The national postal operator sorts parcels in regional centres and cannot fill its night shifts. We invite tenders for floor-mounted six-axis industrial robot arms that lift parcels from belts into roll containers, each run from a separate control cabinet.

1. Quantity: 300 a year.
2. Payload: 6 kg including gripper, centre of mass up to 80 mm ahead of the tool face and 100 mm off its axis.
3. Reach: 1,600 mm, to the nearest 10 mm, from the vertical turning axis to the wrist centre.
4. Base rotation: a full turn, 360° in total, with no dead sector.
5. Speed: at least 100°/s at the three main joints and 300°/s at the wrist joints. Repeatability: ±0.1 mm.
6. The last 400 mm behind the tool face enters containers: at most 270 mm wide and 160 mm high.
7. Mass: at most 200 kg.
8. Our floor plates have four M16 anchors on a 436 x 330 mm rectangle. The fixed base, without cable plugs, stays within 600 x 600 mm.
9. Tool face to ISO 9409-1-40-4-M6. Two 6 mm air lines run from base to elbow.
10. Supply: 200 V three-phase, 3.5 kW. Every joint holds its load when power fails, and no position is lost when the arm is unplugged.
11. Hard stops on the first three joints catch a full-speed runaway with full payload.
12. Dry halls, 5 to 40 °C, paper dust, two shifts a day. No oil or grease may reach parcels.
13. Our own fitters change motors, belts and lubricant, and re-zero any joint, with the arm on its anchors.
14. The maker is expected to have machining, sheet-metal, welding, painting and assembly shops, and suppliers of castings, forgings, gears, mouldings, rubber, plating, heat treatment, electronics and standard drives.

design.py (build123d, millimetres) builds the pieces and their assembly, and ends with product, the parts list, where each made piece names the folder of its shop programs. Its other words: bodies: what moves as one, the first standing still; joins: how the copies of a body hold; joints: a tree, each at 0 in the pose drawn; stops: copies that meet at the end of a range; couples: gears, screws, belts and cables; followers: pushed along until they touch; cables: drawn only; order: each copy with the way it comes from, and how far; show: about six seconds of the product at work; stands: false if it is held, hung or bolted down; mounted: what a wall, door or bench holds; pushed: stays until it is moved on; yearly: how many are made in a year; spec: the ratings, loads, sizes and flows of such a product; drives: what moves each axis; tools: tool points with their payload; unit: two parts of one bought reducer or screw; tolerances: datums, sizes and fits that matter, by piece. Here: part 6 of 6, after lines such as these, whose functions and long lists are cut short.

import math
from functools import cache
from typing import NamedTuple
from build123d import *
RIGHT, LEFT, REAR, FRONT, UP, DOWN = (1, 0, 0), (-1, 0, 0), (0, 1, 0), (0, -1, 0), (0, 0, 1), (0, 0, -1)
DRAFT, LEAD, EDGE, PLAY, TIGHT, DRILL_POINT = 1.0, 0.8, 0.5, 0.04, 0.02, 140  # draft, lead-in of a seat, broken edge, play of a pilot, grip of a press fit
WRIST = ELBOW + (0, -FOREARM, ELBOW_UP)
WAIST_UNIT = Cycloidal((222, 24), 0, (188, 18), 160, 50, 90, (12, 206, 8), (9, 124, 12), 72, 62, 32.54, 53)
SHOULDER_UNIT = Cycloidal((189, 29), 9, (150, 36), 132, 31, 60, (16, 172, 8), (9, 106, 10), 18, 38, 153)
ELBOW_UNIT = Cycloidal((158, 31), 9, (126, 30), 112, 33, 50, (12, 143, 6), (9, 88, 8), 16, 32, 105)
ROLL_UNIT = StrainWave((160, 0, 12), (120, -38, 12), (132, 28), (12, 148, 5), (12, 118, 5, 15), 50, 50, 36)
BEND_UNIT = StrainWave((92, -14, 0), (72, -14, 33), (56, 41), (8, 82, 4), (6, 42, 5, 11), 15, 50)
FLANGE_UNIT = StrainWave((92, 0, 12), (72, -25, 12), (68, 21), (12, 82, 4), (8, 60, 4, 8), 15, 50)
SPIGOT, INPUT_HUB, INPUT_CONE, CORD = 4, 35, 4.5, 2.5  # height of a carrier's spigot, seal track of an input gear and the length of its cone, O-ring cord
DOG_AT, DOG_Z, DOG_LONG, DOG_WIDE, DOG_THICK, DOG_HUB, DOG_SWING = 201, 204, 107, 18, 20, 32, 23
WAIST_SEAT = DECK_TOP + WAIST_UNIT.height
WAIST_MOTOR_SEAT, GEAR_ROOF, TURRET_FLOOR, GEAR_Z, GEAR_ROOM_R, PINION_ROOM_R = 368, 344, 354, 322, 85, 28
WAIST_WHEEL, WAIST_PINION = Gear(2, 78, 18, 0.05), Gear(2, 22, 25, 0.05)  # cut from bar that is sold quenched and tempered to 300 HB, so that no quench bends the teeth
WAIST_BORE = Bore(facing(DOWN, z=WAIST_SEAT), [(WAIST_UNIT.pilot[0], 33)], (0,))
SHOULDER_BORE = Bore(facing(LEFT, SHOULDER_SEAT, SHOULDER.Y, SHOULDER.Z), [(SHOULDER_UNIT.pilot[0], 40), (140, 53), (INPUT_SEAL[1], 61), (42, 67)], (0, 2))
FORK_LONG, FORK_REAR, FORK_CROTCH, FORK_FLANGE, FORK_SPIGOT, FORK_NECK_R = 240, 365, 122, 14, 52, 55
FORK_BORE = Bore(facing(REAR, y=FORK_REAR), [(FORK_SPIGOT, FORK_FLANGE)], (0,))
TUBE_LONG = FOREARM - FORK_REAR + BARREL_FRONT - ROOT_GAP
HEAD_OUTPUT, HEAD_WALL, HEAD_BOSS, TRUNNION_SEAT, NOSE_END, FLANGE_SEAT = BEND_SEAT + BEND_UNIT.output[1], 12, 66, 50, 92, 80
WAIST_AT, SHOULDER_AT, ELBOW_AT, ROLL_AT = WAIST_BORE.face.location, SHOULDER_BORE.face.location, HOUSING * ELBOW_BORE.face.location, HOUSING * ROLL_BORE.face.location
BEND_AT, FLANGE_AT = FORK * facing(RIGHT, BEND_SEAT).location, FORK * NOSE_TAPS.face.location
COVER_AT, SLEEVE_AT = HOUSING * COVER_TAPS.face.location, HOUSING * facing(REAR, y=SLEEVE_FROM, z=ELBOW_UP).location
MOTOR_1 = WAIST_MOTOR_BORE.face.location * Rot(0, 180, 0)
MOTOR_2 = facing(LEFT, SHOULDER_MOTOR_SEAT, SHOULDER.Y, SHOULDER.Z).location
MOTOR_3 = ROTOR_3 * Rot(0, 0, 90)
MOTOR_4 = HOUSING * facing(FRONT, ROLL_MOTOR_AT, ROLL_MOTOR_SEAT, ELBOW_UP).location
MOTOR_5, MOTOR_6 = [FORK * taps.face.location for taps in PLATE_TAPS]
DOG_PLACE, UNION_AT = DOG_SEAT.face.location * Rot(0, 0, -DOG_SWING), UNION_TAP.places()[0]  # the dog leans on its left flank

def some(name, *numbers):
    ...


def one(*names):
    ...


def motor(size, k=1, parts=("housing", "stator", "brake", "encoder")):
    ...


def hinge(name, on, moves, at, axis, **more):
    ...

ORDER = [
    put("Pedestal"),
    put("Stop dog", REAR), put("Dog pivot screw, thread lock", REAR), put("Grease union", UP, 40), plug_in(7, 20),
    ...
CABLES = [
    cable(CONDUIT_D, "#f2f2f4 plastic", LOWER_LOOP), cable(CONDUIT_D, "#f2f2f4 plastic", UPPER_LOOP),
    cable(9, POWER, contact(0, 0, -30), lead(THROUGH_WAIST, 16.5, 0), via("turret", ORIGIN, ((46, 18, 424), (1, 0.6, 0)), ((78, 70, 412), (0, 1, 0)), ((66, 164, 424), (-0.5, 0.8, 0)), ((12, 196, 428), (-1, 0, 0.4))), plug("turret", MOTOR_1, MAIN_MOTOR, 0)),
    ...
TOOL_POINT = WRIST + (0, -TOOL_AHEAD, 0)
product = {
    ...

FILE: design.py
    "joints": [  # the ranges of the six axes are the controller's; the buffers of shoulder and elbow meet their lugs 2 to 4 degrees further on
        hinge("waist", "pedestal", "turret", (0, 0, WAIST_SEAT), UP, range=[-180, 180]),
        hinge("shoulder", "turret", "upper arm", SHOULDER_AT, RIGHT, range=[-60, 140]),
        hinge("elbow", "upper arm", "elbow", ELBOW_AT, RIGHT, range=[-155, 80]),
        hinge("forearm roll", "elbow", "forearm", ROLL_AT, FRONT, range=[-170, 170]),
        hinge("wrist bend", "forearm", "head", WRIST, RIGHT, range=[-130, 130]),
        hinge("flange roll", "head", "flange", FLANGE_AT, FRONT, range=[-360, 360]),
        hinge("stop dog", "pedestal", "stop dog", DOG_PLACE, REAR, range=[0, 2 * DOG_SWING]),
        hinge("centre gear", "turret", "centre gear", (0, 0, GEAR_Z), UP),
        hinge("waist rotor", "turret", "waist rotor", MOTOR_1, UP),
        hinge("shoulder rotor", "turret", "shoulder rotor", MOTOR_2, RIGHT),
        hinge("elbow rotor", "elbow", "elbow rotor", MOTOR_3, RIGHT),
        hinge("roll gear", "elbow", "roll gear", SLEEVE_AT, FRONT),
        hinge("roll rotor", "elbow", "roll rotor", MOTOR_4, FRONT),
        hinge("bend input", "forearm", "bend input", BEND_AT, RIGHT),
        hinge("bend rotor", "forearm", "bend rotor", MOTOR_5, RIGHT),
        hinge("flange input", "head", "flange input", FLANGE_AT, FRONT),
        hinge("cross shaft", "head", "cross shaft", WRIST + (TRUNNION_SEAT, 0, 0), RIGHT),
        hinge("flange rotor", "forearm", "flange rotor", MOTOR_6, RIGHT),
    ],
    "couples": [
        {"follows": "centre gear", "drive": "waist", "ratio": -WAIST_UNIT.ratio, "between": one("Waist reducer sun", "Waist reducer carrier"), "unit": True},
        {"follows": "waist rotor", "drive": "centre gear", "ratio": -WAIST_WHEEL.teeth / WAIST_PINION.teeth, "between": one("Waist pinion", "Centre gear")},
        {"follows": "shoulder rotor", "drive": "shoulder", "ratio": SHOULDER_UNIT.ratio, "between": one("Shoulder input gear", "Shoulder reducer carrier"), "unit": True},
        {"follows": "elbow rotor", "drive": "elbow", "ratio": -ELBOW_UNIT.ratio, "between": one("Elbow input gear", "Elbow reducer carrier"), "unit": True},
        {"follows": "roll gear", "drive": "forearm roll", "ratio": -ROLL_UNIT.ratio, "between": one("Roll wave generator", "Roll flexspline"), "unit": True},
        {"follows": "roll rotor", "drive": "roll gear", "between": one("Roll motor pulley", "Sleeve pulley"), "belt": "Roll belt-1"},
        {"follows": "bend input", "drive": "wrist bend", "ratio": -BEND_UNIT.ratio, "between": one("Bend wave generator", "Bend flexspline"), "unit": True},
        {"follows": "bend rotor", "drive": "bend input", "between": one("Small pulley", "Large pulley"), "belt": "Bend belt-1"},
        {"follows": "flange input", "drive": "flange roll", "ratio": -FLANGE_UNIT.ratio, "between": one("Flange wave generator", "Flange flexspline"), "unit": True},
        {"follows": "cross shaft", "drive": "flange input", "ratio": -1, "between": some("Mitre gear", 1, 2)},
        {"follows": "flange rotor", "drive": "cross shaft", "between": some("Small pulley", 2, 3), "belt": "Flange belt-1"},  # this rotor also turns with the wrist bend, one to one
    ],
    "stops": [{"joint": "stop dog", "at": at, "between": one("Stop dog", "Pedestal")} for at in (0, 2 * DOG_SWING)],
    "followers": [{"joint": "stop dog", "between": one("Stop dog", "Turret"), "pushed": True}],
    "drives": [
        {"joint": "waist", "by": motor("Main", 1, ["stator", "rotor"]), "rated": 490, "peak": 1200, "speed": 150, "brake": True},
        {"joint": "shoulder", "by": motor("Main", 2, ["stator", "rotor"]), "rated": 690, "peak": 1400, "speed": 110, "brake": True},
        {"joint": "elbow", "by": motor("Elbow", 1, ["stator", "rotor"]), "rated": 240, "peak": 610, "speed": 215, "brake": True},
        {"joint": "forearm roll", "by": motor("Roll", 1, ["stator", "rotor"]), "rated": 70, "peak": 210, "speed": 440, "brake": True},
        {"joint": "wrist bend", "by": motor("Wrist", 1, ["stator", "rotor"]), "rated": 33, "peak": 73, "speed": 375, "brake": True},
        {"joint": "flange roll", "by": motor("Wrist", 2, ["stator", "rotor"]), "rated": 21, "peak": 63, "speed": 700, "brake": True, "with": "wrist bend"},
    ],
    "tools": [{"on": "Tool flange-1", "at": list(TOOL_POINT), "payload_kg": 6}],
    "cables": CABLES,
    "order": ORDER,
    "show": [
        {"move": {"waist": -50, "shoulder": 35, "elbow": 5, "wrist bend": 50}, "seconds": 1.4},
        {"move": {"shoulder": 50, "elbow": 8, "wrist bend": 32, "flange roll": 90}, "seconds": 0.7},
        {"move": {"waist": 20, "shoulder": -10, "elbow": -25, "forearm roll": 90, "wrist bend": -70, "flange roll": -90}, "seconds": 1.5},
        {"move": {"waist": 70, "shoulder": 40, "elbow": 10, "forearm roll": 0, "wrist bend": 65, "flange roll": 270}, "seconds": 1.5},
        {"move": {"waist": 0, "shoulder": 0, "elbow": 0, "forearm roll": 0, "wrist bend": 0, "flange roll": 0}, "seconds": 1.4},
    ],
    "tolerances": {
        "Turret": {"features": [{"at": list(seat.face.from_local_coords((seat.steps[0][0] / 2, 0, -15))), "size": "H7"} for seat in (WAIST_BORE, SHOULDER_BORE)]},
        "Wrist fork": {"features": [{"at": list(FORK_BORE.face.from_local_coords((FORK_SPIGOT / 2, 0, -SPIGOT / 2))), "size": "H7"}]},
        "Forearm tube": {"features": [{"at": [(FORK_SPIGOT - PLAY) / 2, 0, TUBE_LONG + SPIGOT / 2], "size": "h7"}]},
    },
    "stands": False,
    "mounted": ["Pedestal-1"],
    "spec": {"grams": 165000, "volts": 200, "watts": 3500, "mates": [["Tool flange-1", "PCD 40"]]},
}
